**Integrated servo motor with 10:1 gearhead**

**Who needs it**
- Builders of small indexing, dosing and labelling machines, served through our dealers. They want one motorised axis with no separate drive cabinet.
- Dealers sell the motor alone too, and exchange motor or gearhead separately.
- A replacement unit must take over the old one's program without a computer.

**Performance**
- Ratio 10:1, output in line with the motor
- At least 1.8 N m continuous at 450 rpm; 3.4 N m for starting
- Survive 6.3 N m from outside in a jam
- Carry a balanced 5 kg load on the output shaft
- Resolve 2 arcminutes at the output; lost motion at most 10 arcminutes
- 42 V DC supply, 185 W

**Must fit**
- Output and motor faces: NEMA 17, four M3 on a 31 mm square, pilot 22 x 2 mm
- Customers' couplings: 10 mm shaft, 25 mm out, 3 mm key
- Motor alone: 5 mm shaft, 21 mm out
- Existing supply and serial cable: 7W2 D-sub, shell A, 4-40 posts 33.3 mm apart
- Hand-pluggable connections for limits, machine signals, expansion and position output

**Size and mass**
- Width 42 mm; axes stand side by side, so all connections face one way, across the shaft
- Length 220 mm with shaft; height 80 mm without the customer's cables
- At most 1.2 kg

**Surroundings**
- Dry indoor machines, 5 to 40 °C, any shaft direction, bolted by the output face
- No grease may leak onto the customer's goods
- The machine supplies the stop contact and absorbs braking energy; no holding brake is needed

**Volume and making**
- 600 a year
- We are a specialist motion-control maker with machining, grinding and assembly. Suppliers offer castings, mouldings, sheet metal, profiles, gear cutting, heat treatment, windings and populated boards.

# The design

## What the rotor and the gears must carry

With 90% taken for the gearing, 1.8 N m at the output needs 1.8 / (10 x 0.9) = 0.20 N m at the rotor, and 3.4 N m needs 0.38 N m. I choose a motor of 0.24 N m continuous and 0.43 N m peak. It gives 2.16 and 3.87 N m at the output. Its top speed is 5,000 rpm on the rotor and 500 rpm outside, which it does not reach at peak torque.

A jam is worse than anything the motor does. 6.3 N m on the output puts 6.3 / 3 / 0.009 = 233 N on each of three planet pins set 9 mm off the axis.

The 5 kg load weighs 49 N and acts at the middle of the key.

## Fitting a drive and a gearbox into a 42 mm frame

| Choice | Taken | Alternative | Why it loses |
|---|---|---|---|
| Controller | Above the motor, in a section 58.4 high | Behind the motor | The connector board is 50 long in its wide part. Laid behind, it makes about 249 mm; the limit is 220 |
| Reduction | One planetary stage | Two stages of 3.16 | At the same ring size the planets shrink to 8.7 pitch diameter. A 7 mm needle bore then leaves under 0.5 of steel |
| Ring gear | Cut in a steel housing | Steel ring in an aluminium housing | One more fit, whose run-out eats into 0.021 of radial room in the mesh |
| Output bearings | One on each side of the planets | A pair ahead of them, centres 8 apart | The front bearing would carry 188 N under the 5 kg load, against 80 N |

The power stage stands upright behind the motor, where its transistors reach the side walls of the rear cap. The motor keeps its own NEMA 17 face and plain 5 mm shaft, so dealers can sell or exchange it alone. An adapter joins it to the gearhead.

## Ten to one in a single stage

Sun, planets and ring have 12, 48 and 108 teeth: 1 + 108 / 12 = 10. (12 + 108) / 3 = 40 is whole, so three planets space evenly. Module 0.4 would put the ring's root at 43.9, outside the frame. Module 0.3 puts it at 32.91.

- **Sun.** Twelve teeth need a profile shift of 0.30 to avoid undercut; I use 0.4. The 3 mm neck behind the teeth sees 16 x 0.63 / (π x 0.003³) = 119 MPa in a jam. A slit hub and collar clamp it on the motor shaft, and the long neck lets it centre itself between the planets.
- **Planets.** Needle cages run on hardened 4 mm pins. The jam load gives 233 / (4 x 7) = 8 MPa of projected pressure.
- **Carrier.** Cage and output shaft are one piece, with pins held at both ends. Under the key, 8.2 mm of shaft remains, which sees about 58 MPa in a jam as a plain round.
- **Bearings.** A 6001 in the flange locates the shaft; a 6901 in the adapter floats. Their centres are 36.3 apart and the load sits 22.7 ahead, so they carry 80 and 31 N.
- **Screws.** The output face is bolted down, so the flange screws pass on the ring's 5.67 N m of a jam and up to 0.43 N m from the motor's stator. Four M2.5 screws on a 19.5 radius share the 6.1 N m at 78 N each.

A lip seal at each end has to keep the grease in. The fast one runs on a 6 mm land of the pinion, the slow one on the 12 mm output shaft.

## Motor and feedback

The stator is a bought keyed unit, 38 across and 38 long, around a 26 mm rotor with a 0.4 air gap. Its 0.24 N m at 3.8 A means 0.063 V s/rad, or 33 V at 5,000 rpm. The 42 V supply leaves 9 V for the winding and amplifier.

The magnet overhangs the stator by 3.8 at the rear, where three latches 30 degrees apart read its eight poles. The stator's key times it to them. A 500-line disc gives 2,000 counts a rotor turn, or 20,000 at the output.

## Materials and processes at 600 a year

| Pieces | Material | Process | What it asks of the shape |
|---|---|---|---|
| Motor body | 6063-T6 | Own extrusion, faced and bored | One constant section with board slots and plate ledges |
| Bells, rear cap | 6061-T6 | Milled | In the bells, bearing seat and pilot or spigot from one set-up |
| Adapter, output flange | 6061-T6 | Milled and turned | Bearing seat and its spigot or boss in one chucking |
| Top plate | 5052-H32 | Laser cut | Flat, 1 thick |
| Ring housing | 42CrMo4 | Turned, milled, broached | No other bore smaller than the teeth's root |
| Carrier shaft | Stainless 303 | Turned, milled, ground | Open windows; journals ground between centres |
| Planets, sun | 16MnCr5 | Turned, hobbed, case hardened; planet bores honed, all teeth and sun's seal land ground | Run-out for the hob and a small grinding wheel |
| Motor shaft | Stainless 303 | Turned, ground | Centres in both ends |
| Rotor core, collar | 11SMnPb30 | Turned, drilled; collar also slit | Round forms |
| Disc hub | 6061-T6 | Turned | Disc seat and bore in one chucking |
| Clamp bars | Stainless 303 | Sawn, tapped | Plain flat bar |
| Pads, insulating sheet | PET | Die cut | Flat outlines |
| Circuit boards | FR4 | Etched, populated | Flat outlines |

Bearings, seals, needles, pins, magnet, stator, code disc, reader, connectors, warning label and screws are bought.

## Getting heat and wires past the rear bell

Eight insulated TO-220 packages stand in two rows. Each row has a 0.3 thermal pad on its back and a tapped bar on its front. Side screws through the cap pull the rows against its walls. The rows lean 0.2 inward until then, and ramps in the cap lead the pads in.

Three phase leads and the flat Hall cable pass through one lined slot in the rear bell. The leads have 9 mm of slack. The Hall cable runs untwisted, pin 1 to pin 1. A 22-way header joins the control and power boards.

## Closing it up, and opening it again

1. Front bell and bearing go on the body, then the stator, the rotor and the rear bell. Four long screws tie the motor together.
2. Code disc, reader and spacers follow. The control board slides in from the rear, and two posts hold the top plate.
3. The power board goes on its spacers. Its phase plug goes in from the open underside, and then the cap closes. The hot-surface label goes on top of the cap.
4. The pinion is pushed on until its bore stops on the shaft end, and clamped.
5. The loaded carrier enters the ring from the motor's end with the teeth in sight. Flange and adapter close the gearhead.
6. The gearhead slides over the pinion. A ball-end key reaches the four motor screws.

For service, the gearhead comes off at those four screws. A plugged hole in the adapter reaches the collar's screw. The cap comes off without disturbing pads or bars. The program sits in a memory plug on top, which moves to the new unit.

## Check against the brief

The tests of free running and lost motion hold up the release of the gearhead.

| Target | Verdict |
|---|---|
| Ratio 10:1, in line | Met |
| 1.8 N m continuous, 3.4 N m starting | Starting met: 3.87 N m. Continuous: the motor's torque gives 2.16 N m, but the heat sum below rules that out at 40 °C, and 1.8 N m isn't shown yet |
| 450 rpm | Not shown under load: back-voltage takes 30 of the 42 V, and whether 12 V can drive 3.2 A has to be worked out from the winding's resistance |
| 6.3 N m jam | Not shown: the sun's teeth, at 0.63 / 3 / 0.0018 = 117 N each, the keyway's notch and the collar's grip are still to be worked out; then to be tested on the whole gearhead |
| 5 kg on the shaft | Met: 80 N on the more loaded bearing, a 6001 with a static rating of about 2,300 N; with the shaft upright, 49 N along the 6001, which is held both ways |
| 2 arcminutes resolution | Met: 21,600 / 20,000 = 1.1 |
| 10 arcminutes lost motion | **To be tested, at risk**: 9.4 by the sum below, if the close meshes run free |
| 42 V, 185 W | To be tested. The continuous target needs 94 W at the rotor, which leaves 91 W for losses |
| 42 wide, 220 long, 80 high | Met: 42, 199.1 and 72.5 with the memory plug |
| 1.2 kg | Estimated at 1.0 kg; to be weighed |
| Faces, shafts, cable, connections | Met but for the output shaft, which is 10 across only over the outer 21.5 of its 25. Customers must be asked whether their couplings clear the step; otherwise it has to move back |
| Separate exchange, program transfer | Met |
| 40 °C surroundings | **To be tested, at risk** |
| No grease leak | To be tested in all positions; the ring housing's two end joints need sealant, which isn't in the model yet |
| 600 a year | The largest special tools are an extrusion die and a broach; a source for grinding 1,800 planets and 600 suns a year is still to be found |

**Lost motion.** The meshes have 0.010 and 0.015 of backlash and the 1.5 mm needles, in a 7.010 bore on a 3.998 pin, up to 0.012 of play: (0.010 + 0.015 + 2 x 0.012) / 18 = 2.7 mrad, or 9.4 arcminutes. Meshes as close as this would bind at the run-out of unground teeth, which need 0.030 and 0.035 and so reach 17.0 arcminutes. That is why the teeth of sun and planets are ground after hardening. The limit allows only 0.003 more backlash, and the broached ring keeps just 0.015 / (2 x tan 20°) = 0.021 of radial room, so free running and lost motion both have to be tested.

**Heat.** I estimate a housing rise of 53 K at the full 2.16 N m when bolted to a machine. In a 40 °C room that is 93 °C, and the controller cuts the amplifier out at 85 °C. At 1.8 N m the copper loss falls to 69%, which may be enough. Copper, iron and amplifier losses have to be worked out separately before release; if they still bring the cut-out, the rear cap needs fins on its back, where 20.9 mm of length is free. Running unbolted will be worse. Even at 1.8 N m the housing reaches at least 40 + 0.69 x 53 = 77 °C, which burns a hand at a touch, so every motor carries a hot-surface label on top of its rear cap, where neighbouring axes leave it in sight, and its manual has to tell the machine's builder to guard it against touch. A guard costs some cooling, so the heat test has to be run with one in place.

**Other trade-offs.** Peak torque at full speed would need 225 W at the rotor, so it serves for starting only. The sun's slim neck twists by an arcminute at the output for each 2 N m. Reversing 0.6 N m thus uses up what lost motion has left, so the buyer must say at what torque it counts. The top sockets are open, so the motor suits dry places only.

design.py (build123d, millimetres) builds the pieces and their assembly, and ends with product, the parts list, where each made piece names the folder of its shop programs. Its other words: bodies: what moves as one, the first standing still; joins: how the copies of a body hold; joints: a tree, each at 0 in the pose drawn; couples: gears, screws, belts and cables; cables: drawn only; order: each copy with the way it comes from, and how far; show: about six seconds of the product at work; planet: wheels on a carrier; yearly: how many are made in a year; spec: the ratings, loads, sizes and flows of such a product; drives: what moves each axis; tools: tool points with their payload. Part 1 of 3:

FILE: design.py
"""Integrated brushless servo motor, NEMA 17, with a 10:1 planetary gearhead.

The shaft runs along x. The motor's mounting face is x = 0, the rear cap lies toward +x, the output toward -x.
Pieces that sit on the shaft's axis are built along their own z, with their own y pointing up.
"""
import math

from build123d import *


# ---------------------------------------------------------------- frame and standard faces
WIDTH, HEIGHT, CORNER_R = 42, 58.4, 5
AXIS_Z = WIDTH / 2
TOP = HEIGHT - AXIS_Z                           # top face, above the shaft
MIDDLE = HEIGHT / 2 - AXIS_Z                    # middle of the tall section, above the shaft
BOLT_SQUARE, PILOT_D, PILOT_H = 31, 22, 2       # NEMA 17 face, on the motor and again at the output
SLIP, CLOSE = 0.02, 0.01                        # taken off a spigot's diameter, and off the three spigots that centre the gears
BEARING_PRESS, PASS = 0.005, 0.01               # k5: a journal is this much over its bearing's bore, and what the bearing passes on its way this much under
LEAD = 0.3                                      # lead-in chamfer
M2, M25, M3, M6 = 2, 2.5, 3, 6
PITCH = {M2: 0.4, M25: 0.45, M3: 0.5, M6: 1}
CLEAR = {M2: 2.4, M25: 2.9, M3: 3.4}

# ---------------------------------------------------------------- motor housing
BELL_L, BELL_SQUARE_L, BELL_CORNER_D = 14.7, 10.3, 54
BELL_SPIGOT_H, BELL_ROOM_D, BELL_FLOOR = 1.5, 36, 7
BELL_RELIEF, BELL_RELIEF_AT, BELL_RELIEF_DEPTH = (34, 11, 3.2), 28.5, 2.4
BODY_L, BODY_WALL, BORE_D = 50.8, 2, 38
GROOVE_AT, GROOVE_W, GROOVE_DEPTH = (8.2, 12.3), 2, 1.2
PLATE_W, PLATE_T, PLATE_GAP, OPENING_GAP = 31, 1, 0.15, 0.25
LEDGE_W, RAIL_GAP, RAIL_H, SLOT_W, SLOT_PLAY, CHANNEL_FLOOR = 29.8, 34, 1.6, 37, 0.35, 20.6
CAP_L, CAP_EDGE_R = 29.6, 1.5
CAP_WALL, CAP_FLOOR, CAP_INSIDE_R, CAP_PLAY, CAP_REBATE_L = 2, 2.5, 3.2, 0.05, 3.2
CAP_RAMP_D, CAP_RAMP_ANGLE, CAP_RAMP_ENDS = 5, 30, (-15.8, 18)
SIDE_SCREW_X, SIDE_SCREW_PITCH, SUNK_HEAD_D, SIDE_HOLE_D = 6.7, 12.5, 5.6, 3.2
REAR_SQUARE, REAR_DROP, REAR_SINK_D, REAR_SINK = 22.4, 2, 4.8, 1.6
LABEL_SIDE, LABEL_R, LABEL_T = 25, 1.5, 0.1     # hot-surface warning, on the flat of the cap's top
REAR_BELL_W, REAR_BELL_T, REAR_BELL_RADII, REAR_SPIGOT_H = 39, 3, (3.6, 1.6), 2.5
REAR_BOSS_D, REAR_BOSS_H, SHAFT_HOLE_D = 19.5, 2, 9
LEAD_SLOT, LEAD_SLOT_AT, LINER_T, LINER_L = (19, 5.2), 13.6, 0.3, 7
X_BODY = BELL_L
X_CAP = X_BODY + BODY_L
X_BACK = X_CAP + CAP_L
X_BELL_BACK = X_CAP + REAR_BELL_T
X_SIDE = X_CAP + SIDE_SCREW_X

# ---------------------------------------------------------------- stator, rotor and their bearings
STACK_L, SLOTS, YOKE, TOOTH_W, SHOE_T, SLOT_MOUTH, END_TURN = 38, 9, 1.8, 3.4, 0.8, 2, 4.5
STACK_KEY_W, STACK_KEY_H, STACK_KEY_ANGLE, STACK_KEY_PLAY = 2, 0.8, 250, 0.2     # the key stands behind a tooth and times the stator to the Hall board
ROTOR_D, ROTOR_L, AIR_GAP, POLES, MAGNET_T, MAGNET_EDGE, SLEEVE_T = 26, 42, 0.4, 8, 1.85, 0.5, 0.15
CORE_D = ROTOR_D - 2 * (MAGNET_T + SLEEVE_T)
CORE_BORE, CORE_PRESS, CORE_LAND, CORE_RELIEF_D, CORE_HOLE_D, CORE_HOLE_R = 8, 0.03, 5, 7.9, 4.2, 7.2
CORE_RIM_D, CORE_RIM_L = 24, 1
SHAFT_D, SHAFT_L, SHAFT_OUT, SHAFT_SHOULDER_D, SHAFT_COLLAR_D, SHAFT_COLLAR_L = 5, 100, 21, 7, 9.5, 1.5
SHAFT_FLAT, SHAFT_FLAT_L, SHAFT_CENTRE, SHAFT_NOSE = 0.5, 6, 1.6, 0.7
MOTOR_BEARING = (5, 8.5, 16, 5)                 # 625: bore, inner ring, outside, width
BEARING_LIP_D = 13.5
MOTOR_CLIP = (16.8, 1.1, 1, 13.4)               # DIN 472 16: groove diameter and width, ring thickness and bore
WAVE_H = 0.8
X_STACK, X_ROTOR, X_FRONT_BEARING, X_REAR_BEARING = X_BODY + BELL_SPIGOT_H, 16, 0.5, 61.5
X_SHAFT_END = SHAFT_L - SHAFT_OUT

# ---------------------------------------------------------------- feedback
HALL_D, HALL_BORE, HALL_T, HALL_SCREW_R, HALL_POST_D, HALL_POST_H, HALL_GAP_AT = 36.6, 20.4, 1, 14.6, 4.4, 1, (1.8, 4.5)
HALL_SENSOR_R, HALL_ANGLES = 12.8, (240, 270, 300)          # 120 electrical degrees apart
RIBBON_PITCH, RIBBON_T, RIBBON_AT = 1.27, 0.7, 5.5          # five wires side by side
HUB_D, HUB_L, HUB_FLANGE_D, HUB_FLANGE_T, HUB_SCREW_AT = 10, 7.5, 13, 1.5, 4.7
HUB_BORE, DISC_D, DISC_T = 5.02, 22, 0.05                   # the disc is foil, thinner than its etched slots are wide
READER, READER_IN, READER_SLOT, READER_EAR_T, READER_SCREWS = (9, 10.2, 8), 7.3, 1.6, 1.5, (13.6, -15)
X_HALL = X_CAP - REAR_SPIGOT_H - HALL_POST_H                # back of the Hall board
X_HUB = 70.8
X_DISC = X_HUB + HUB_FLANGE_T

# ---------------------------------------------------------------- top face
DSUB_X, DSUB_POSTS, DSUB_FLANGE, DSUB_SHELL, DSUB_SHELL_H = 37.2, 33.3, (39.1, 12.5, 0.8), (26.2, 9.2, 2.6), 5.7   # D-sub shell size A, 7W2
DSUB_POWER, DSUB_PITCH, DSUB_ROW, DSUB_PEG_D, DSUB_DIMPLE_PITCH = 13.7, 2.77, 1.42, 3, 4.2
POST_AF, POST_H, POST_THREAD, POST_PITCH, POST_L = 4.8, 5, 2.85, 0.635, 5      # 4-40 UNC
SOCKET_PITCH, SOCKET_W, SOCKET_H, SOCKET_LATCH, SOCKET_FLOOR, SOCKET_PIN = 2.54, 5, 11.2, 1.5, 2.6, 0.64
NEAR_ROW, FAR_ROW = -11.1, 10.1
SOCKETS = {"memory": (4, 24.6, NEAR_ROW), "io": (7, 45.6, NEAR_ROW), "limits": (3, 21.6, FAR_ROW), "bus": (4, 36.5, FAR_ROW), "encoder": (3, 51.4, FAR_ROW)}
LAMP_X, LAMP_Y, LAMP_D, LAMP_H, LAMP_PROUD = 61.6, 11.6, 5, 8.6, 3.3
PLUG_L, PLUG_T, PLUG_SLEEVE_H = 15.9, 2.5, 7
MEMORY_BOARD = (9, 5.4, 0.8)

# ---------------------------------------------------------------- boards and what stands on them
BOARD_T, CONTROL_Z, CONTROL_W, TAIL_W, X_CONTROL, X_TAIL_END = 1.6, 45.4, 36.6, 25, 15, 84
CONTROL_TOP = CONTROL_Z + BOARD_T
SHEET_T = 0.25
HEADER_PITCH, HEADER_WAYS, HEADER_PIN, HEADER_BODY, HEADER_SOCKET_H = 2, 11, 0.5, 1.5, 4.3
SENSOR_SOCKET, SENSOR_X, SENSOR_Y, SENSOR_PLUG_OUT = (4.1, 9.5, 4.2), 73.2, 6.2, 2.2
SPACER_AF, SPACER_L, SHORT_SPACER_D, SHORT_SPACER_L, BOARD_SCREW_V = 3, 20, 4.4, 2.5, -7.8
POWER_W, POWER_H, POWER_R = 37, 53.4, 3
PAD_T, PAD_SIZE = 0.3, (47.6, 16.6)
PACK_W, PACK_L, PACK_T, PACK_TAB_T, PACK_TAB_L, PACK_HOLE_AT, PACK_LEAD_AT = 10.2, 15.9, 4.7, 2.5, 6.7, 3.2, 2.8   # TO-220 FullPak
BAR_L, BAR_W, BAR_T = 45.5, 6, 3
PHASE_PITCH, PHASE_SOCKET, PHASE_MOUTH, PHASE_PLUG_OUT = 3, (9.9, 9.9, 4.4), -6.5, 7.5
BULK_AT = (2, 12)                               # the bus capacitor, 10 x 12.6, with 3 free over its vent
X_POWER = X_BELL_BACK + SPACER_L                # parts side of the power board
Y_PACK = WIDTH / 2 - CAP_WALL - PAD_T           # backs of the TO-220 packages

# ---------------------------------------------------------------- gearhead, outside
ADAPTER_L, ADAPTER_REAR_T, ADAPTER_FRONT_T, ADAPTER_CORNER_D, POCKET_AT = 31, 5.7, 6.3, 56, 19
CASE_SQUARE = 30.4
HOUSING_L, HOUSING_CORNER_D, SCALLOP_R, SCALLOP_AT, SCALLOP_L = 42, 48, 5, 23.2, 9
FLANGE_T, FLANGE_CORNER_D = 6, 55
X_HOUSING = -ADAPTER_L
X_FLANGE = X_HOUSING - HOUSING_L
X_FACE = X_FLANGE - FLANGE_T

# ---------------------------------------------------------------- gearhead, inside
MODULE, SUN_TEETH, PLANET_TEETH, RING_TEETH, SHIFT, FACE, PRESSURE = 0.3, 12, 48, 108, 0.4, 6, 20
BACKLASH, RING_BACKLASH = 0.005, 0.01           # off the ground teeth of sun and planets, and off those of the ring, which cannot float
NEEDLE_PLAY = 0.008                             # in each planet's bearing
OVERLAP, TOOTH_LEAD, CASE_DEPTH = 0.3, 0.4, 0.2 * MODULE    # sun and ring are wider than the planets by OVERLAP at each end
RATIO = 1 + RING_TEETH / SUN_TEETH
PLANET_R = MODULE * (SUN_TEETH + PLANET_TEETH) / 2
PLANET_ANGLES = (90, 210, 330)
SUN_TIP_D, PLANET_TIP_D = MODULE * (SUN_TEETH + 2 + 2 * SHIFT), MODULE * (PLANET_TEETH + 2 - 2 * SHIFT)
RING_TIP_D = MODULE * (RING_TEETH - 1.6 - 2 * SHIFT)        # short tips, which keep clear of the planets' root fillets
RING_ROOT_D = MODULE * (RING_TEETH + 2.5 - 2 * SHIFT)       # under FLANGE_BORE, so that the broach is pulled right through the housing
CASE_BORE, CASE_SPIGOT_H, FLANGE_BORE, CASE_RELIEF_END = 38.6, 6.5, 34, 31
CASE_TAP, CASE_DRILL, FLANGE_SCREW_R, FLANGE_SCREW_ANGLE, FLANGE_TAP, FLANGE_DRILL, FLANGE_SINK_D, FLANGE_SINK = 4.5, 6, 19.5, 24, 5.5, 7, 4.8, 2.7
COLLAR_ROOM_D, COLLAR_ROOM, KEY_PLUG_L = 33, (3, 22), 4
INPUT_SEAL, OUTPUT_SEAL, SEAL_RIM, INPUT_LIP, OUTPUT_LIP = (6, PILOT_D, 7), (12, 20, 4), 0.1, 0.2, 0.25
PINION_HUB_D, PINION_SHOULDER_D, PINION_LAND, PINION_CONE_L, PINION_NECK_D = 8, 9, (16.5, 23.5), 2.6, 3
PINION_BORE_L, PINION_DRILL_D, PINION_PLAY, PINION_SLIT, PINION_SLIT_L, REAM_SHORT = 14, 4.8, 0.02, 0.8, 11, 0.5
COLLAR_D, COLLAR_L, COLLAR_SLIT, COLLAR_SCREW_AT, COLLAR_SEAT, COLLAR_SINK_D, COLLAR_HOLE_D = 18, 8, 1, 6.4, 3, 4.8, 2.7
BALANCE_D, BALANCE_R, BALANCE_ANGLES = 2.3, 6.5, (168, 218)
CAGE_D, CAGE_REAR_T, CAGE_FRONT_T, CAGE_HOLE_D, WINDOW_W, WINDOW_R = 30, 3, 5, 6, 17, 2.6
PLANET_L, PLANET_HUB_D, THRUST_D, THRUST_T, THRUST_SUNK, THRUST_PLAY, END_PLAY = 8, 12, 10, 0.5, 0.25, 0.04, 0.3
PIN_D, NEEDLE_D, NEEDLE_L = 4, 7, 7             # K4x7x7
PLANET_BORE = NEEDLE_D + NEEDLE_PLAY            # G6, honed to 7.005 to 7.010, over a pin of 3.998 to 4.000
PIN_L, PIN_EDGE, PIN_HOLE_D, PIN_DRILL_D, PIN_VENT_D, PIN_SPOT_D = 15.8, 0.6, 3.985, 3.8, 2, 5
WINDOW_L = PLANET_L + 2 * (THRUST_T - THRUST_SUNK) + END_PLAY
CAGE_L = CAGE_REAR_T + WINDOW_L + CAGE_FRONT_T
OUTPUT_BEARING = (12, 17.1, 28, 8)              # 6001: bore, inner ring, outside, width
CARRIER_BEARING = (12, 15.8, 24, 6)             # 6901, behind the planets
BEARING_FLOAT, OUTPUT_RELIEF_D, OUTPUT_SHOULDER_D, OUTPUT_LIP_D = 0.5, 24.5, 14, 19
BORE_CLIP = (29.4, 1.3, 1.2, 24)                # DIN 472 28
SHAFT_CLIP = (11.5, 1.1, 1, 15)                 # DIN 471 12
OUTPUT_D, OUTPUT_L, KEY_W, KEY_L, KEY_DEPTH, KEY_FROM_END = 10, 25, 3, 16, 1.8, 2.5   # key to DIN 6885 A
KEYWAY_W = KEY_W - 0.02                         # P9
BOSS_L, OUTPUT_CENTRE, X_OUTPUT_BEARING = 8.8, 2.2, -66.8
X_PINION = PINION_BORE_L - SHAFT_OUT            # the floor of its bore stops on the end of the motor shaft
X_CARRIER_BEARING = X_HOUSING - BEARING_FLOAT
X_CAGE = X_CARRIER_BEARING - CARRIER_BEARING[3] - BEARING_FLOAT
X_PLANET = X_CAGE - CAGE_REAR_T - (WINDOW_L - PLANET_L) / 2
X_TEETH = X_PLANET - (PLANET_L - FACE) / 2 + OVERLAP
X_SHAFT_CLIP = X_OUTPUT_BEARING - OUTPUT_BEARING[3]
X_TIP = X_FACE - OUTPUT_L
SUN_FROM, RING_FROM, TEETH_L, KEY_HOLE_AT = X_PINION - X_TEETH, X_HOUSING - X_TEETH, FACE + 2 * OVERLAP, COLLAR_L / 2 - X_PINION

UP = (Align.CENTER, Align.CENTER, Align.MIN)
DOWN = (Align.CENTER, Align.CENTER, Align.MAX)


# ================================================================ patterns and outlines
def polar(r, angle):
    return r * math.cos(math.radians(angle)), r * math.sin(math.radians(angle))


def square(side, rise=0):
    return [(a * side / 2, rise + b * side / 2) for a, b in ((1, 1), (-1, 1), (-1, -1), (1, -1))]


def row(count, pitch, middle=0):
    return [middle + (k - (count - 1) / 2) * pitch for k in range(count)]


BOLTS = square(BOLT_SQUARE)
CASE_SCREWS = square(CASE_SQUARE)
FLANGE_SCREWS = [polar(FLANGE_SCREW_R, FLANGE_SCREW_ANGLE + 90 * k) for k in range(4)]
REAR_SCREWS = square(REAR_SQUARE, -REAR_DROP)
BOARD_SCREWS = [(u, BOARD_SCREW_V) for u in row(2, REAR_SQUARE)]
SIDE_SCREWS = row(4, SIDE_SCREW_PITCH, MIDDLE)
HALL_SCREWS = [(HALL_SCREW_R, 0), (-HALL_SCREW_R, 0)]
READER_HOLES = [(u, READER_SCREWS[1]) for u in row(2, READER_SCREWS[0])]
PLANETS = [polar(PLANET_R, angle) for angle in PLANET_ANGLES]
PLANET_SPINS = [angle - (angle * RING_TEETH - 180) / PLANET_TEETH for angle in PLANET_ANGLES]
CORE_HOLES = [polar(CORE_HOLE_R, 360 / POLES * k) for k in range(POLES)]
BALANCE_HOLES = [polar(BALANCE_R, angle) for angle in BALANCE_ANGLES]
POSTS = row(2, DSUB_POSTS, DSUB_X)
POWER_PINS = [(x, 0) for x in row(2, DSUB_POWER, DSUB_X)]
SIGNAL_PINS = [(x, DSUB_ROW) for x in row(2, DSUB_PITCH, DSUB_X)] + [(x, -DSUB_ROW) for x in row(3, DSUB_PITCH, DSUB_X)]
SOCKET_PINS = {name: [(at, y) for at in row(ways, SOCKET_PITCH, x)] for name, (ways, x, y) in SOCKETS.items()}
LAMPS = [(LAMP_X, -LAMP_Y), (LAMP_X, LAMP_Y)]
HEADER_ROWS = ((1, -2 * HEADER_BODY), (1 + HEADER_PITCH, -2 * HEADER_BODY - HEADER_PITCH))      # height of each row, place of its legs
HEADER_PINS = [(X_TAIL_END + leg, y) for y in row(HEADER_WAYS, HEADER_PITCH) for _, leg in HEADER_ROWS]
HEADER_SOCKET_PINS = [(-y, CONTROL_TOP - AXIS_Z + high) for y in row(HEADER_WAYS, HEADER_PITCH) for high, _ in HEADER_ROWS]
PACK_PLACES = [(side, v) for side in (-1, 1) for v in SIDE_SCREWS]
MEMORY_TAILS = row(4, 2)
PHASE_PINS = [(u, PHASE_MOUTH + PHASE_SOCKET[0] - 1.5) for u in row(3, PHASE_PITCH)]


def turned(points):
    """The half section of a round piece, from (diameter, z) corners."""
    with BuildSketch(Plane.XZ) as half:
        with BuildLine():
            Polyline(*[(d / 2, z) for d, z in points], close=True)
        make_face()
    return half.sketch


def tube(bore, d, length, edge=0):
    """The corners of a plain ring, with its edges chamfered."""
    if not edge:
        return [(bore, 0), (d, 0), (d, length), (bore, length)]
    return [(bore, edge), (bore + 2 * edge, 0), (d - 2 * edge, 0), (d, edge), (d, length - edge), (d - 2 * edge, length), (bore + 2 * edge, length), (bore, length - edge)]


def tall_outline(inset=0, radius=CORNER_R):
    with BuildSketch() as outline:
        with Locations((0, MIDDLE)):
            RectangleRounded(WIDTH - 2 * inset, HEIGHT - 2 * inset, radius)
    return outline.sketch


def square_outline(corner_d):
    """The NEMA 17 square with its corners turned off."""
    with BuildSketch() as outline:
        Rectangle(WIDTH, WIDTH)
        Circle(corner_d / 2, mode=Mode.INTERSECT)
    return outline.sketch


def tooth_outline(teeth, shift, backlash, root_d, tip_d, turn=0):
    """Involute teeth; the first is centred on the angle turn."""
    pitch_r, alpha = MODULE * teeth / 2, math.radians(PRESSURE)
    base_r, thick = pitch_r * math.cos(alpha), MODULE * (math.pi / 2 + 2 * shift * math.tan(alpha)) - backlash

    def half(r):
        roll = math.acos(min(base_r / r, 1))
        return math.degrees(thick / (2 * pitch_r) + math.tan(alpha) - alpha - math.tan(roll) + roll)

    root_r, tip_r, step = root_d / 2, tip_d / 2, 360 / teeth
    foot_r = max(root_r, base_r)
    flank = [foot_r + (tip_r - foot_r) * (k / 6) ** 2 for k in range(7)]        # closer toward the foot, where the involute bends most
    with BuildLine() as tooth:
        for side in (-1, 1):
            Spline(*[polar(r, side * half(r)) for r in flank])
            if foot_r > root_r:
                Line(polar(root_r, side * half(root_r)), polar(foot_r, side * half(foot_r)))
        ThreePointArc(*[polar(tip_r, side * half(tip_r)) for side in (-1, 0, 1)])
        ThreePointArc(polar(root_r, half(root_r)), polar(root_r, step / 2), polar(root_r, step - half(root_r)))
    return Face(Wire([edge.rotate(Axis.Z, turn + step * k) for k in range(teeth) for edge in tooth.edges()]))


def blind_hole(d, tap, drill):
    """A tapped hole from z = 0 upward, with the rest of its tap drill and the point."""
    core = d - PITCH[d]
    with BuildPart() as hole:
        revolve(turned([(0, 0), (d, 0), (d, tap), (core, tap), (core, drill), (0, drill + 0.3 * core)]), Axis.Z)
    return hole.part


def centre_hole(depth):
    """The 60 degree hole for the lathe's and the grinder's centres, from z = 0 downward."""
    with BuildPart() as hole:
        Cone(0, depth * math.tan(math.radians(30)), depth, align=DOWN)
    return hole.part


def countersink(hole_d, head_d, length):
    """A countersunk through hole, from z = 0 downward."""
    with BuildPart() as hole:
        revolve(turned([(0, 0), (head_d, 0), (hole_d, (hole_d - head_d) / 2), (hole_d, -length), (0, -length)]), Axis.Z)
    return hole.part


# ================================================================ motor housing
def bell_plate_outline():
    with BuildSketch() as outline:
        add(tall_outline())
        Rectangle(WIDTH, WIDTH, align=(Align.CENTER, Align.MAX), mode=Mode.SUBTRACT)
        add(square_outline(BELL_CORNER_D))
    return outline.sketch


def make_front_bell():
    seat_d, seat_end, spigot_d, end = MOTOR_BEARING[2], X_FRONT_BEARING + MOTOR_BEARING[3], BORE_D - SLIP, BELL_L + BELL_SPIGOT_H
    groove_d, groove_w = MOTOR_CLIP[:2]
    pilot_d = PILOT_D - CLOSE
    with BuildPart() as bell:
        extrude(square_outline(BELL_CORNER_D), BELL_SQUARE_L)
        with BuildSketch(Plane.XY.offset(BELL_SQUARE_L)):
            add(bell_plate_outline())
        extrude(amount=BELL_L - BELL_SQUARE_L)
        revolve(turned([(0, 0), (pilot_d, 0), (pilot_d, LEAD - PILOT_H), (pilot_d - 2 * LEAD, -PILOT_H), (0, -PILOT_H)]), Axis.Z)
        revolve(turned([(0, BELL_L), (spigot_d, BELL_L), (spigot_d, end - LEAD), (spigot_d - 2 * LEAD, end), (0, end)]), Axis.Z)
        # bearing seat with its circlip groove, and the room for the end turns
        revolve(turned([(0, -PILOT_H), (seat_d + 2 * LEAD, -PILOT_H), (seat_d, LEAD - PILOT_H), (seat_d, X_FRONT_BEARING - groove_w), (groove_d, X_FRONT_BEARING - groove_w),
                        (groove_d, X_FRONT_BEARING), (seat_d, X_FRONT_BEARING), (seat_d, seat_end), (BEARING_LIP_D, seat_end), (BEARING_LIP_D, BELL_FLOOR),
                        (BELL_ROOM_D, BELL_FLOOR), (BELL_ROOM_D, end), (0, end)]), Axis.Z, mode=Mode.SUBTRACT)
        with BuildSketch(Plane.XY.offset(BELL_L)):
            with Locations((0, BELL_RELIEF_AT)):
                RectangleRounded(*BELL_RELIEF)
        extrude(amount=-BELL_RELIEF_DEPTH, mode=Mode.SUBTRACT)
        with Locations(*BOLTS):     # M3 through: gearhead screws from the front, tie screws from behind
            Cylinder(M3 / 2, BELL_L, align=UP, mode=Mode.SUBTRACT)
    return bell.part


def stack_key(play=0):
    """The key on the stator's back, and with play the way for it in the body"""
    with BuildSketch() as key:
        with PolarLocations(BORE_D / 2 - STACK_KEY_H / 2, 1, STACK_KEY_ANGLE):
            RectangleRounded(3 * STACK_KEY_H + 2 * play, STACK_KEY_W + play, 0.4)
    return key.sketch


def body_section(bore_d=BORE_D):
    """The extrusion: a bored square with a keyway, and two tall walls with slots for the control board and ledges for the top plate."""
    floor, slot_top, from_below = CHANNEL_FLOOR, CONTROL_TOP - AXIS_Z, (Align.CENTER, Align.MIN)
    with BuildSketch() as room:
        add(tall_outline(BODY_WALL, CORNER_R - BODY_WALL))
        with Locations((0, slot_top + RAIL_H)):
            Rectangle(WIDTH, HEIGHT, align=from_below, mode=Mode.INTERSECT)
        with Locations((0, floor)):
            Rectangle(RAIL_GAP, slot_top + RAIL_H - floor, align=from_below)
            Rectangle(LEDGE_W, HEIGHT, align=from_below)
        with Locations((0, slot_top - BOARD_T - SLOT_PLAY)):
            Rectangle(SLOT_W, BOARD_T + SLOT_PLAY, align=from_below)
        with Locations((0, TOP - PLATE_T)):
            Rectangle(PLATE_W, HEIGHT, align=from_below)
    with BuildSketch() as section:
        add(tall_outline())
        add(room.sketch, mode=Mode.SUBTRACT)
        Circle(bore_d / 2, mode=Mode.SUBTRACT)
        add(stack_key(STACK_KEY_PLAY), mode=Mode.SUBTRACT)
        with Locations(*BOLTS):
            Circle(CLEAR[M3] / 2, mode=Mode.SUBTRACT)
        with Locations(*[(a * WIDTH / 2, b * v) for a in (-1, 1) for b in (-1, 1) for v in GROOVE_AT]):
            RectangleRounded(2 * GROOVE_DEPTH, GROOVE_W, 0.4, mode=Mode.SUBTRACT)
    return section.sketch


def make_motor_body():
    with BuildPart() as body:
        extrude(body_section(), BODY_L)
        revolve(turned([(0, 0), (BORE_D + 2 * LEAD, 0), (BORE_D, LEAD), (BORE_D, BODY_L - LEAD), (BORE_D + 2 * LEAD, BODY_L), (0, BODY_L)]), Axis.Z, mode=Mode.SUBTRACT)
    return body.part


def socket_outline(ways, grow=0):
    """A latching socket from above: its body, and the housing of the latch on its +y side."""
    with BuildSketch() as outline:
        Rectangle((ways + 1) * SOCKET_PITCH + 2 * grow, SOCKET_W + 2 * grow)
        Rectangle(min(ways - 0.5, 3) * SOCKET_PITCH + 2 * grow, SOCKET_W / 2 + SOCKET_LATCH + grow, align=(Align.CENTER, Align.MIN))
    return outline.sketch


def dsub_outline(grow=0):
    """The D of the shell, its wide side toward +y."""
    length, width, radius = DSUB_SHELL
    with BuildSketch() as outline:
        Trapezoid(length + 1 + 2 * grow, width + 2 * grow, 80, rotation=180)
        fillet(outline.vertices(), radius + grow)
    return outline.sketch


def top_plate_outline():
    with BuildSketch() as outline:
        with Locations((X_BODY + BODY_L / 2, 0)):
            Rectangle(BODY_L - 2 * PLATE_GAP, PLATE_W - 2 * PLATE_GAP)
        with Locations((DSUB_X, 0)):
            add(dsub_outline(OPENING_GAP), mode=Mode.SUBTRACT)
        with Locations(*[(x, 0) for x in POSTS]):
            Circle(1.55, mode=Mode.SUBTRACT)
        with Locations(*LAMPS):
            Circle(LAMP_D / 2 + OPENING_GAP, mode=Mode.SUBTRACT)
        for ways, x, y in SOCKETS.values():
            with Locations((x, y)):
                add(socket_outline(ways, OPENING_GAP), mode=Mode.SUBTRACT)
    return outline.sketch


def make_top_plate():
    with BuildPart() as plate:
        extrude(top_plate_outline(), PLATE_T)
    return plate.part


def rear_bell_outline(grow=0):
    """The flange, and with play the cap's rebate, whose upper ends rest on the flange's tight corners."""
    with BuildSketch() as outline:
        with Locations((0, -REAR_BELL_W / 2 - grow)):
            Rectangle(REAR_BELL_W + 2 * grow, REAR_BELL_W / 2 + CHANNEL_FLOOR + 2 * grow, align=(Align.CENTER, Align.MIN))
        for end, radius in zip((0, -1), REAR_BELL_RADII):
            fillet(outline.vertices().group_by(Axis.Y)[end], radius + grow)
    return outline.sketch


def hall_seat_outline():
    """The lozenge that the Hall board lies on: the bearing boss, drawn out to a post at each screw."""
    boss_r, post_r = REAR_BOSS_D / 2, HALL_POST_D / 2
    lean = math.degrees(math.acos((boss_r - post_r) / HALL_SCREW_R))
    (boss_u, boss_v), (post_u, post_v) = polar(boss_r, lean), polar(post_r, lean)
    post_u += HALL_SCREW_R
    with BuildSketch() as outline:
        with BuildLine():
            for way in (-1, 1):
                ThreePointArc((-boss_u, way * boss_v), (0, way * boss_r), (boss_u, way * boss_v))
                ThreePointArc((way * post_u, -post_v), (way * (HALL_SCREW_R + post_r), 0), (way * post_u, post_v))
                for side in (-1, 1):
                    Line((way * boss_u, side * boss_v), (way * post_u, side * post_v))
        make_face()
    return outline.sketch


def make_rear_bell():
    """z = 0 lies on the body's end; the flange also pilots the rear cap"""
    spigot_d, seat_d, mouth = BORE_D - SLIP, MOTOR_BEARING[2], -REAR_SPIGOT_H - REAR_BOSS_H
    seat_end = X_REAR_BEARING + MOTOR_BEARING[3] + WAVE_H - X_CAP
    with BuildPart() as bell:
        extrude(rear_bell_outline(), REAR_BELL_T)
        revolve(turned([(0, 0), (spigot_d, 0), (spigot_d, LEAD - REAR_SPIGOT_H), (spigot_d - 2 * LEAD, -REAR_SPIGOT_H), (REAR_BOSS_D, -REAR_SPIGOT_H), (REAR_BOSS_D, mouth), (0, mouth)]), Axis.Z)
        with BuildSketch(Plane.XY.offset(-REAR_SPIGOT_H)):
            add(hall_seat_outline())
        extrude(amount=-HALL_POST_H)
        revolve(turned([(0, mouth), (seat_d + 2 * LEAD, mouth), (seat_d, mouth + LEAD), (seat_d, seat_end), (SHAFT_HOLE_D, seat_end), (SHAFT_HOLE_D, REAR_BELL_T), (0, REAR_BELL_T)]), Axis.Z, mode=Mode.SUBTRACT)
        with BuildSketch(Plane.XY.offset(REAR_BELL_T)):
            with Locations((0, LEAD_SLOT_AT)):
                SlotOverall(*LEAD_SLOT)
            with Locations(*REAR_SCREWS, *BOARD_SCREWS, *HALL_SCREWS, *READER_HOLES):
                Circle(M2 / 2)
        extrude(amount=mouth - REAR_BELL_T, mode=Mode.SUBTRACT)
        with Locations(*[(u, v, REAR_BELL_T) for u, v in BOLTS]):
            add(countersink(CLEAR[M3], SUNK_HEAD_D, REAR_BELL_T), mode=Mode.SUBTRACT)
    return bell.part


def make_slot_liner():
    """Keeps the leads off the edges of the rear bell's slot; the plugs pass through it"""
    with BuildPart() as liner:
        with BuildSketch():
            SlotOverall(*[size - 0.04 for size in LEAD_SLOT])
            SlotOverall(*[size - 2 * LINER_T for size in LEAD_SLOT], mode=Mode.SUBTRACT)
        extrude(amount=LINER_L)
    return liner.part


CAP_RAMPS = [[(side * (REAR_BELL_W - CAP_RAMP_D) / 2, v) for v in CAP_RAMP_ENDS] for side in (-1, 1)]


def make_rear_cap():
    with BuildPart() as cap:
        extrude(tall_outline(), CAP_L)
        fillet(cap.edges().group_by(Axis.Z)[-1], CAP_EDGE_R)
        extrude(tall_outline(CAP_WALL, CAP_INSIDE_R), CAP_L - CAP_FLOOR, mode=Mode.SUBTRACT)
        extrude(rear_bell_outline(CAP_PLAY), CAP_REBATE_L, mode=Mode.SUBTRACT)
        for mouth in (tall_outline(CAP_WALL - LEAD, CAP_INSIDE_R + LEAD), rear_bell_outline(CAP_PLAY + LEAD)):
            extrude(mouth, LEAD, taper=45, mode=Mode.SUBTRACT)
        for start, end in CAP_RAMPS:        # ramps lead the thermal pads from the rebate onto the walls
            with BuildSketch(Plane.XY.offset(CAP_REBATE_L)):
                SlotCenterPoint(((Vector(start) + Vector(end)) / 2), end, CAP_RAMP_D)
            extrude(amount=CAP_RAMP_D / 4, taper=CAP_RAMP_ANGLE, mode=Mode.SUBTRACT)
        with Locations(*[(u, v, CAP_L) for u, v in REAR_SCREWS]):
            CounterBoreHole(CLEAR[M2] / 2, REAR_SINK_D / 2, REAR_SINK, CAP_FLOOR)
        with Locations(*[Location((side * WIDTH / 2, v, SIDE_SCREW_X), (0, 90 * side, 0)) for side, v in PACK_PLACES]):
            add(countersink(SIDE_HOLE_D, SUNK_HEAD_D, CAP_WALL), mode=Mode.SUBTRACT)
    return cap.part


def make_warning_label():
    """A triangle with the hot-surface sign printed on it, to be read from the rear"""
    with BuildPart() as label:
        with BuildSketch() as outline:
            Polygon(*[polar(LABEL_SIDE / math.sqrt(3), 60 + 120 * k) for k in range(3)])
            fillet(outline.vertices(), LABEL_R)
        extrude(amount=LABEL_T)
    return label.part


# ================================================================ stator and rotor
def slot_outline():
    """The room between the teeth of the stator."""
    with BuildSketch() as slots:
        Circle(BORE_D / 2 - YOKE)
        Circle(ROTOR_D / 2 + AIR_GAP + SHOE_T, mode=Mode.SUBTRACT)
        with PolarLocations(BORE_D / 4, SLOTS, 90):
            Rectangle(BORE_D / 2, TOOTH_W, mode=Mode.SUBTRACT)
    return slots.sketch


def make_stator_stack():
    """The laminations as one solid"""
    with BuildPart() as stack:
        with BuildSketch():
            Circle(BORE_D / 2 - 0.02)
            add(stack_key())
            Circle(ROTOR_D / 2 + AIR_GAP, mode=Mode.SUBTRACT)
            add(slot_outline(), mode=Mode.SUBTRACT)
            with PolarLocations(ROTOR_D / 2 + AIR_GAP + SHOE_T / 2, SLOTS, 90 + 180 / SLOTS):
                Rectangle(3 * SHOE_T, SLOT_MOUTH, mode=Mode.SUBTRACT)
        extrude(amount=STACK_L)
    return stack.part


def make_winding():
    """Nine coils, one on each tooth, and the ring of links that joins them in star; their turns are one solid"""
    inner, depth, wide = ROTOR_D / 2 + AIR_GAP + SHOE_T + 0.1, 2.3, 9.4
    with BuildPart() as coil:
        with BuildSketch(Plane.YZ.offset(inner)):
            with Locations((0, STACK_L / 2)):
                RectangleRounded(wide, STACK_L + 2 * END_TURN - 1, 3.5)
                Rectangle(TOOTH_W, STACK_L, mode=Mode.SUBTRACT)
        extrude(amount=depth)
        Cylinder(BORE_D / 2 - YOKE - 0.1, 3 * STACK_L, mode=Mode.INTERSECT)
    with BuildPart() as winding:
        with PolarLocations(0, SLOTS, 90):
            add(coil.part)
        with BuildSketch(Plane.XY.offset(STACK_L + END_TURN)):
            Circle(inner + depth - 0.2)
            Circle(inner + 0.4, mode=Mode.SUBTRACT)
        extrude(amount=-1)
    return winding.part


def motor_shaft_profile():
    """z is measured from the motor's mounting face. The core grips on two short lands, which keeps the pressing force low."""
    end_d, journal_d, seat_d = SHAFT_D - PASS, SHAFT_D + BEARING_PRESS, CORE_BORE + CORE_PRESS
    front, collar, rear = X_FRONT_BEARING + MOTOR_BEARING[3], X_ROTOR + ROTOR_L, X_REAR_BEARING + MOTOR_BEARING[3]
    return [(0, -SHAFT_OUT), (end_d - 2 * SHAFT_NOSE, -SHAFT_OUT), (end_d, SHAFT_NOSE - SHAFT_OUT), (end_d, X_FRONT_BEARING), (journal_d, X_FRONT_BEARING), (journal_d, front),
            (SHAFT_SHOULDER_D, front), (SHAFT_SHOULDER_D, X_ROTOR - 1.5), (seat_d, X_ROTOR), (seat_d, X_ROTOR + CORE_LAND), (CORE_RELIEF_D, X_ROTOR + CORE_LAND),
            (CORE_RELIEF_D, collar - CORE_LAND), (seat_d, collar - CORE_LAND), (seat_d, collar), (SHAFT_COLLAR_D, collar), (SHAFT_COLLAR_D, collar + SHAFT_COLLAR_L),
            (SHAFT_SHOULDER_D, collar + SHAFT_COLLAR_L), (SHAFT_SHOULDER_D, X_REAR_BEARING), (journal_d, X_REAR_BEARING), (journal_d, rear), (end_d, rear),
            (end_d, X_SHAFT_END - LEAD), (end_d - 2 * LEAD, X_SHAFT_END), (0, X_SHAFT_END)]


def make_motor_shaft():
    with BuildPart() as shaft:
        revolve(turned(motor_shaft_profile()), Axis.Z)
        with Locations((0, 0, X_SHAFT_END), Location((0, 0, -SHAFT_OUT), (180, 0, 0))):
            add(centre_hole(SHAFT_CENTRE), mode=Mode.SUBTRACT)
        with Locations((0, SHAFT_D / 2 - SHAFT_FLAT, X_SHAFT_END)):     # flat for the disc hub's set screw
            Box(SHAFT_D, SHAFT_D, SHAFT_FLAT_L, align=(Align.CENTER, Align.MIN, Align.MAX), mode=Mode.SUBTRACT)
    return shaft.part


def make_rotor_core():
    """The magnet ring stops on the rim at its front end. The holes also clock the rotor in the magnetiser, and take the balancing putty."""
    with BuildPart() as core:
        revolve(turned([(CORE_BORE, LEAD - CORE_RIM_L), (CORE_BORE + 2 * LEAD, -CORE_RIM_L), (CORE_RIM_D - 2 * LEAD, -CORE_RIM_L), (CORE_RIM_D, LEAD - CORE_RIM_L), (CORE_RIM_D, 0), (CORE_D, 0),
                        (CORE_D, ROTOR_L - LEAD), (CORE_D - 2 * LEAD, ROTOR_L), (CORE_BORE + 2 * LEAD, ROTOR_L), (CORE_BORE, ROTOR_L - LEAD)]), Axis.Z)
        with Locations(*CORE_HOLES):    # under the poles, where the iron carries least flux
            Cylinder(CORE_HOLE_D / 2, 3 * ROTOR_L, mode=Mode.SUBTRACT)
    return core.part


def make_magnet():
    """One ring with all eight poles; its chamfers lead it onto the core, and the sleeve onto it."""
    return make_ring(CORE_D + 0.04, CORE_D + 2 * MAGNET_T - 0.04, ROTOR_L, MAGNET_EDGE)


def make_ring(bore, d, length, edge=0):
    with BuildPart() as ring:
        revolve(turned(tube(bore, d, length, edge)), Axis.Z)
    return ring.part


def raceway(d, width):
    return [(d, 0.25 * width), (d - 0.2 * width, 0.4 * width), (d - 0.2 * width, 0.6 * width), (d, 0.75 * width)]


def make_inner_ring(bearing):
    bore, inner, _, width = bearing
    with BuildPart() as ring:
        revolve(turned([(bore, 0.3), (bore + 0.6, 0), (inner, 0), *raceway(inner, width), (inner, width), (bore + 0.6, width), (bore, width - 0.3)]), Axis.Z)
    return ring.part


def make_outer_ring(bearing):
    """The outer ring with its shields, and its balls as one band"""
    _, inner, d, width = bearing
    land, bore = d - (d - inner) * 0.4, inner + 0.04
    with BuildPart() as ring:
        revolve(turned([(bore, 0.3), (land, 0.3), (land, 0), (d - 0.6, 0), (d, 0.3), (d, width - 0.3), (d - 0.6, width), (land, width), (land, width - 0.3), (bore, width - 0.3), *raceway(bore, width)[::-1]]), Axis.Z)
    return ring.part


def make_circlip(clip, gap):
    """An open ring with two eyes for the pliers."""
    groove_d, _, thick, free_d = clip
    way, eye = math.copysign(1, free_d - groove_d), min(abs(free_d - groove_d) * 0.42, 1.6) + 0.1
    eye_r = groove_d / 2 + way * (eye + 0.15)
    eyes = [polar(eye_r, 90 + side * math.degrees(math.asin((gap / 2 + eye + 0.1) / eye_r))) for side in (-1, 1)]
    with BuildPart() as ring:
        with BuildSketch():
            Circle(max(groove_d, free_d) / 2)
            Circle(min(groove_d, free_d) / 2, mode=Mode.SUBTRACT)
            with Locations(*eyes):
                Circle(eye)
                Circle(0.5, mode=Mode.SUBTRACT)
            Rectangle(gap, groove_d, align=(Align.CENTER, Align.MIN), mode=Mode.SUBTRACT)
        extrude(amount=thick)
    return ring.part


def make_wave_washer():
    """Drawn 0.1 into the ring that it presses on."""
    thick, reach, bore = 0.2, MOTOR_BEARING[2] / 2 - 0.15, 13
    crest = [(reach * k / 4, (WAVE_H - thick + 0.1) * (1 + math.cos(math.pi * k / 2)) / 2 - 0.1) for k in range(-5, 6)]
    with BuildPart() as washer:
        with BuildSketch(Plane.XZ):
            with BuildLine():
                Spline(*crest)
                Spline(*[(x, z + thick) for x, z in crest])
                for x, z in (crest[0], crest[-1]):
                    Line((x, z), (x, z + thick))
            make_face()
        extrude(amount=reach + 1, both=True)
        Cylinder(reach, 4, mode=Mode.INTERSECT)
        Cylinder(bore / 2, 4, mode=Mode.SUBTRACT)
    return washer.part


# ================================================================ feedback
def hall_board_outline():
    with BuildSketch() as outline:
        Circle(HALL_D / 2)
        Circle(HALL_BORE / 2, mode=Mode.SUBTRACT)
        with Locations(HALL_GAP_AT):            # the phase leads and their plug pass here
            Rectangle(HALL_D, HALL_D, align=(Align.MAX, Align.MIN), mode=Mode.SUBTRACT)
    return outline.sketch


HALL_PADS = [(u, LEAD_SLOT_AT) for u in row(5, -RIBBON_PITCH, RIBBON_AT)]     # in line with the rear bell's slot; pin 1 lies outermost, as in its socket


def make_board(outline, thick, holes):
    """A bare board; holes are {diameter: places}."""
    with BuildPart() as board:
        with BuildSketch():
            add(outline)
            for d, places in holes.items():
                with Locations(*places):
                    Circle(d / 2, mode=Mode.SUBTRACT)
        extrude(amount=thick)
    return board.part

def make_hall_board():
    return make_board(hall_board_outline(), HALL_T, {2.2: HALL_SCREWS, 0.6: HALL_PADS})


def disc_hub_profile():
    return [(HUB_BORE, LEAD), (HUB_BORE + 2 * LEAD, 0), (HUB_FLANGE_D, 0), (HUB_FLANGE_D, HUB_FLANGE_T), (HUB_D, HUB_FLANGE_T), (HUB_D, HUB_L - LEAD), (HUB_D - 2 * LEAD, HUB_L), (HUB_BORE, HUB_L)]


def make_disc_hub():
    with BuildPart() as hub:
        revolve(turned(disc_hub_profile()), Axis.Z)
        with Locations(Location((0, 0, HUB_SCREW_AT), (-90, 0, 0))):
            Cylinder(M25 / 2, HUB_D, align=UP, mode=Mode.SUBTRACT)
    return hub.part


def make_reader():
    """The slotted light source and detector, with two ears."""
    wide, deep, high = READER
    with BuildPart() as reader:
        with Locations((0, -READER_IN, 0)):
            Box(wide, deep, high, align=(Align.CENTER, Align.MAX, Align.MIN))
        with BuildSketch():
            with Locations((0, READER_SCREWS[1])):
                SlotCenterToCenter(READER_SCREWS[0], 4.4)
            with Locations(*READER_HOLES):
                Circle(1.1, mode=Mode.SUBTRACT)
        extrude(amount=READER_EAR_T)
        with Locations((0, 0, X_DISC + DISC_T / 2 - X_BELL_BACK)):
            Box(2 * wide, DISC_D + 1.2, READER_SLOT, mode=Mode.SUBTRACT)
    return reader.part


# ================================================================ control board and connectors
def control_board_outline():
    with BuildSketch() as outline:
        with Locations((X_CONTROL, 0)):
            Rectangle(X_CAP - 0.3 - X_CONTROL, CONTROL_W, align=(Align.MIN, Align.CENTER))
            Rectangle(X_TAIL_END - X_CONTROL, TAIL_W, align=(Align.MIN, Align.CENTER))
        fillet(outline.vertices(), 1)
    return outline.sketch


LAMP_PINS = [[(x, y) for x in row(2, SOCKET_PITCH, at)] for at, y in LAMPS]
CONTROL_HOLES = {3.1: [(x, 0) for x in POSTS], 2.2: POWER_PINS, 1.0: SIGNAL_PINS, 1.1: sum(SOCKET_PINS.values(), []), 0.9: sum(LAMP_PINS, []), 0.8: HEADER_PINS}
LEG = BOARD_T + 1                               # leads end 1 beyond their board


def make_control_board():
    return make_board(control_board_outline(), BOARD_T, CONTROL_HOLES)


def insulating_sheet_outline():
    with BuildSketch() as outline:
        RectangleRounded(BODY_L - 1, RAIL_GAP - 1, 1)
    return outline.sketch


def make_insulating_sheet():
    with BuildPart() as sheet:
        extrude(insulating_sheet_outline(), SHEET_T)
    return sheet.part


DSUB_STAND = HEIGHT - PLATE_T - CONTROL_TOP     # from the board to the top of the flange


def make_dsub_shell():
    """Shell, flange and the two threaded legs; z = 0 is the top of the flange."""
    length, width, thick = DSUB_FLANGE
    with BuildPart() as shell:
        with BuildSketch():
            RectangleRounded(length, width, 1)
        extrude(amount=-thick)
        extrude(dsub_outline(), DSUB_SHELL_H)
        with Locations(*[(x - DSUB_X, 0) for x in POSTS]):
            Cylinder(2.5, DSUB_STAND, align=DOWN)
            Cylinder(DSUB_PEG_D / 2, DSUB_STAND + LEG, align=DOWN)
            Cylinder(POST_THREAD / 2, POST_L + 1, align=DOWN, mode=Mode.SUBTRACT)
        extrude(dsub_outline(-0.4), DSUB_SHELL_H, both=True, mode=Mode.SUBTRACT)
        with Locations(*[(x, side * (DSUB_SHELL[1] / 2 + 1.3), 3.4) for x in row(5, DSUB_DIMPLE_PITCH) for side in (-1, 1)]):     # earthing dimples
            Cylinder(1.5, 2, rotation=(0, 90, 0), mode=Mode.SUBTRACT)
    return shell.part


def make_dsub_insulator():
    with BuildPart() as insulator:
        extrude(dsub_outline(-0.4), -DSUB_STAND)
        for d, pins in ((3.6, POWER_PINS), (1, SIGNAL_PINS)):
            with Locations(*[(x - DSUB_X, y) for x, y in pins]):
                Cylinder(d / 2, DSUB_STAND, align=DOWN, mode=Mode.SUBTRACT)
    return insulator.part


def make_dsub_pin(d, tail_d):
    with BuildPart() as pin:
        revolve(turned([(0, 5), (d, 5), (d, -DSUB_STAND + 0.5), (tail_d, -DSUB_STAND + 0.5), (tail_d, -DSUB_STAND - LEG), (0, -DSUB_STAND - LEG)]), Axis.Z)
        fillet(pin.edges().filter_by(GeomType.CIRCLE).sort_by(Axis.Z)[-1], 0.4 * d)
    return pin.part


def make_hex_spacer(across, length, thread, stud, socket):
    """Male and female hexagon post; z = 0 is the shoulder."""
    with BuildPart() as post:
        with BuildSketch():
            RegularPolygon(across / 2, 6, major_radius=False, rotation=30)
        extrude(amount=length)
        revolve(turned([(0, 0), (1.2 * across, 0), (1.2 * across, length - 0.15 * across), (0.9 * across, length), (0, length)]), Axis.Z, mode=Mode.INTERSECT)
        Cylinder(thread / 2, stud, align=DOWN)
        with Locations((0, 0, length)):
            Cylinder(thread / 2, socket, align=DOWN, mode=Mode.SUBTRACT)
    return post.part


def make_socket(ways):
    with BuildPart() as socket:
        extrude(socket_outline(ways), SOCKET_H)
        with BuildSketch(Plane.XY.offset(SOCKET_FLOOR)):
            add(socket_outline(ways, -1.2))
        extrude(amount=SOCKET_H, mode=Mode.SUBTRACT)
        with Locations(*[(x, 0, -LEG) for x in row(ways, SOCKET_PITCH)]):
            Box(SOCKET_PIN, SOCKET_PIN, LEG + SOCKET_FLOOR + 5, align=UP)
    return socket.part


LAMP_Z = HEIGHT + LAMP_PROUD - LAMP_H


def make_lamp():
    with BuildPart() as lamp:
        Cylinder(LAMP_D / 2, LAMP_H, align=UP)
        fillet(lamp.edges().filter_by(GeomType.CIRCLE).sort_by(Axis.Z)[-1], LAMP_D / 2 - 0.1)
        Cylinder(2.9, 1, align=UP)
        with Locations(*[(x, 0) for x in row(2, SOCKET_PITCH)]):
            Box(0.5, 0.5, LAMP_Z - CONTROL_TOP + LEG, align=DOWN)
    return lamp.part


def make_memory_plug():
    """Four-way latching plug with solder tails; z = 0 is its mating end."""
    pins = row(4, SOCKET_PITCH)
    with BuildPart() as plug:
        Box(4 * SOCKET_PITCH, PLUG_T, PLUG_L, align=UP)
        with Locations(*[(x, 0) for x in pins]):
            Box(SOCKET_PIN - 0.04, SOCKET_PIN - 0.04, 7, align=UP, mode=Mode.SUBTRACT)
        with Locations(*[(x, -PLUG_T / 2, PLUG_L - 1.2) for x in pins]):        # windows of the contacts
            Box(1, 1, 0.9, mode=Mode.SUBTRACT)
        with Locations(*[(x, 1.1, PLUG_L) for x in MEMORY_TAILS]):
            Box(0.8, 0.3, 2.5, align=UP)
        with BuildSketch(Plane.YZ):                                             # latch and thumb tab
            Polygon((1.2, 2), (2.7, 3), (2.7, 9.6), (4.2, 10.6), (4.2, 11.8), (2, 11.2), (2, 4), (1.2, 4), align=None)
        extrude(amount=1.9, both=True)
        with BuildSketch(*[Plane.YZ.offset(x) for x in row(2, 6.4)]):           # guards beside the latch
            Polygon((1.2, 10), (3, 10), (3, 11.6), (1.2, 14.2), align=None)
        extrude(amount=0.6, both=True)
    return plug.part


def memory_board_outline():
    with BuildSketch() as outline:
        RectangleRounded(*MEMORY_BOARD[:2], 0.5, align=(Align.CENTER, Align.MIN))
    return outline.sketch


def make_memory_board():
    return make_board(memory_board_outline(), MEMORY_BOARD[2], {})


def make_memory_sleeve():
    """Heat-shrink, drawn in above the board."""
    rows = ((0, 10.1, 3.1), (1, 10.3, 3.4), (PLUG_SLEEVE_H - 1.5, 10.3, 3.4), (PLUG_SLEEVE_H, 6.6, 1.4))
    with BuildPart() as sleeve:
        for wall, mode in ((0, Mode.ADD), (0.3, Mode.SUBTRACT)):
            for z, length, width in rows:
                with BuildSketch(Plane.XY.offset(z)):
                    RectangleRounded(length - 2 * wall, width - 2 * wall, 0.28 * width - wall)
            loft(ruled=True, mode=mode)
    return sleeve.part


def make_header():
    """Right-angle pin header; its face is x = 0 and it stands on z = 0."""
    with BuildPart() as header:
        Box(HEADER_BODY, HEADER_WAYS * HEADER_PITCH, 2 * HEADER_PITCH, align=(Align.MAX, Align.CENTER, Align.MIN))
        for high, leg in HEADER_ROWS:
            with Locations(*[(leg - HEADER_PIN / 2, y, high + HEADER_PIN / 2) for y in row(HEADER_WAYS, HEADER_PITCH)]):
                Box(3.8 - leg, HEADER_PIN, HEADER_PIN, align=(Align.MIN, Align.CENTER, Align.MAX))
                Box(HEADER_PIN, HEADER_PIN, high + LEG, align=(Align.MIN, Align.CENTER, Align.MAX))
    return header.part


def make_header_socket():
    with BuildPart() as socket:
        Box(HEADER_WAYS * HEADER_PITCH + 0.4, 2 * HEADER_PITCH, HEADER_SOCKET_H, align=UP)
        with GridLocations(HEADER_PITCH, HEADER_PITCH, HEADER_WAYS, 2):
            Box(HEADER_PIN, 0.3, LEG, align=DOWN)
            with Locations((0, 0, 0.4)):
                Box(HEADER_PIN, HEADER_PIN, HEADER_SOCKET_H, align=UP, mode=Mode.SUBTRACT)
    return socket.part


def plug_nose(width, height, tight=0):
    """The keyed section that a side-entry plug and its socket share: two corners are cut off."""
    with BuildSketch(Plane.YZ) as nose:
        with Locations((0, height / 2)):
            Rectangle(width - 1.6 + tight, height - 1.2)
        chamfer(nose.vertices().group_by(Axis.Y)[0], 0.7)
    return nose.sketch


def make_side_socket(size, legs=()):
    """Side-entry socket; its mouth is x = 0 and it stands on z = 0."""
    depth, width, height = size
    with BuildPart() as socket:
        Box(depth, width, height, align=(Align.MAX, Align.CENTER, Align.MIN))
        extrude(plug_nose(width, height), 0.7 * depth, dir=(-1, 0, 0), mode=Mode.SUBTRACT)
        for place in legs:
            with Locations(place):
                Box(SOCKET_PIN, SOCKET_PIN, LEG, align=DOWN)
    return socket.part


def make_side_plug(size, out):
    depth, width, height = size
    with BuildPart() as plug:
        with Locations((0, 0, 0.3)):
            Box(out, width - 0.6, height - 0.6, align=(Align.MIN, Align.CENTER, Align.MIN))
        extrude(plug_nose(width, height, 0.04), 0.7 * depth, dir=(-1, 0, 0))
    return plug.part


# ================================================================ power stage
def power_board_outline():
    with BuildSketch() as outline:
        with Locations((0, MIDDLE)):
            RectangleRounded(POWER_W, POWER_H, POWER_R)
    return outline.sketch


PACK_KINDS = ("Transistor", "Transistor", "Transistor", "Shunt", "Transistor", "Transistor", "Transistor", "Regulator")
PACK_LEGS = {"Transistor": row(3, SOCKET_PITCH), "Regulator": row(3, SOCKET_PITCH), "Shunt": row(2, 2 * SOCKET_PITCH)}
PACK_PINS = [[(-side * (Y_PACK - PACK_LEAD_AT), v + side * leg) for leg in PACK_LEGS[kind]] for kind, (side, v) in zip(PACK_KINDS, PACK_PLACES)]
POWER_HOLES = {2.2: REAR_SCREWS + BOARD_SCREWS, 1.2: sum(PACK_PINS, []), 1.1: PHASE_PINS, 0.8: HEADER_SOCKET_PINS}


def make_power_board():
    return make_board(power_board_outline(), BOARD_T, POWER_HOLES)


def make_package(legs):
    """Fully insulated TO-220; its back is z = 0, its hole the origin, its leads point along +x."""
    from_top = (Align.MIN, Align.CENTER, Align.MIN)
    with BuildPart() as package:
        with Locations((-PACK_HOLE_AT, 0)):
            Box(PACK_L, PACK_W, PACK_TAB_T, align=from_top)
        with Locations((PACK_TAB_L - PACK_HOLE_AT, 0)):
            Box(PACK_L - PACK_TAB_L, PACK_W, PACK_T, align=from_top)
        with Locations(*[(PACK_L - PACK_HOLE_AT, y, PACK_LEAD_AT - 0.25) for y in legs]):
            Box(X_POWER - X_SIDE + LEG - PACK_L + PACK_HOLE_AT, 0.8, 0.5, align=from_top)
        Cylinder(SIDE_HOLE_D / 2, PACK_T, align=UP, mode=Mode.SUBTRACT)
    return package.part


BAR_HOLES = [(v - MIDDLE, 0) for v in SIDE_SCREWS]


def make_clamp_bar():
    with BuildPart() as bar:
        Box(BAR_L, BAR_W, BAR_T, align=UP)
        with Locations(*BAR_HOLES):
            Cylinder(M3 / 2, BAR_T, align=UP, mode=Mode.SUBTRACT)
    return bar.part


def thermal_pad_outline():
    with BuildSketch() as outline:
        with Locations((0, -PACK_HOLE_AT - 0.2)):
            RectangleRounded(*PAD_SIZE, 1, align=(Align.CENTER, Align.MIN))
        with Locations(*BAR_HOLES):
            Circle(SIDE_HOLE_D / 2, mode=Mode.SUBTRACT)
    return outline.sketch


def make_thermal_pad():
    with BuildPart() as pad:
        extrude(thermal_pad_outline(), PAD_T)
    return pad.part
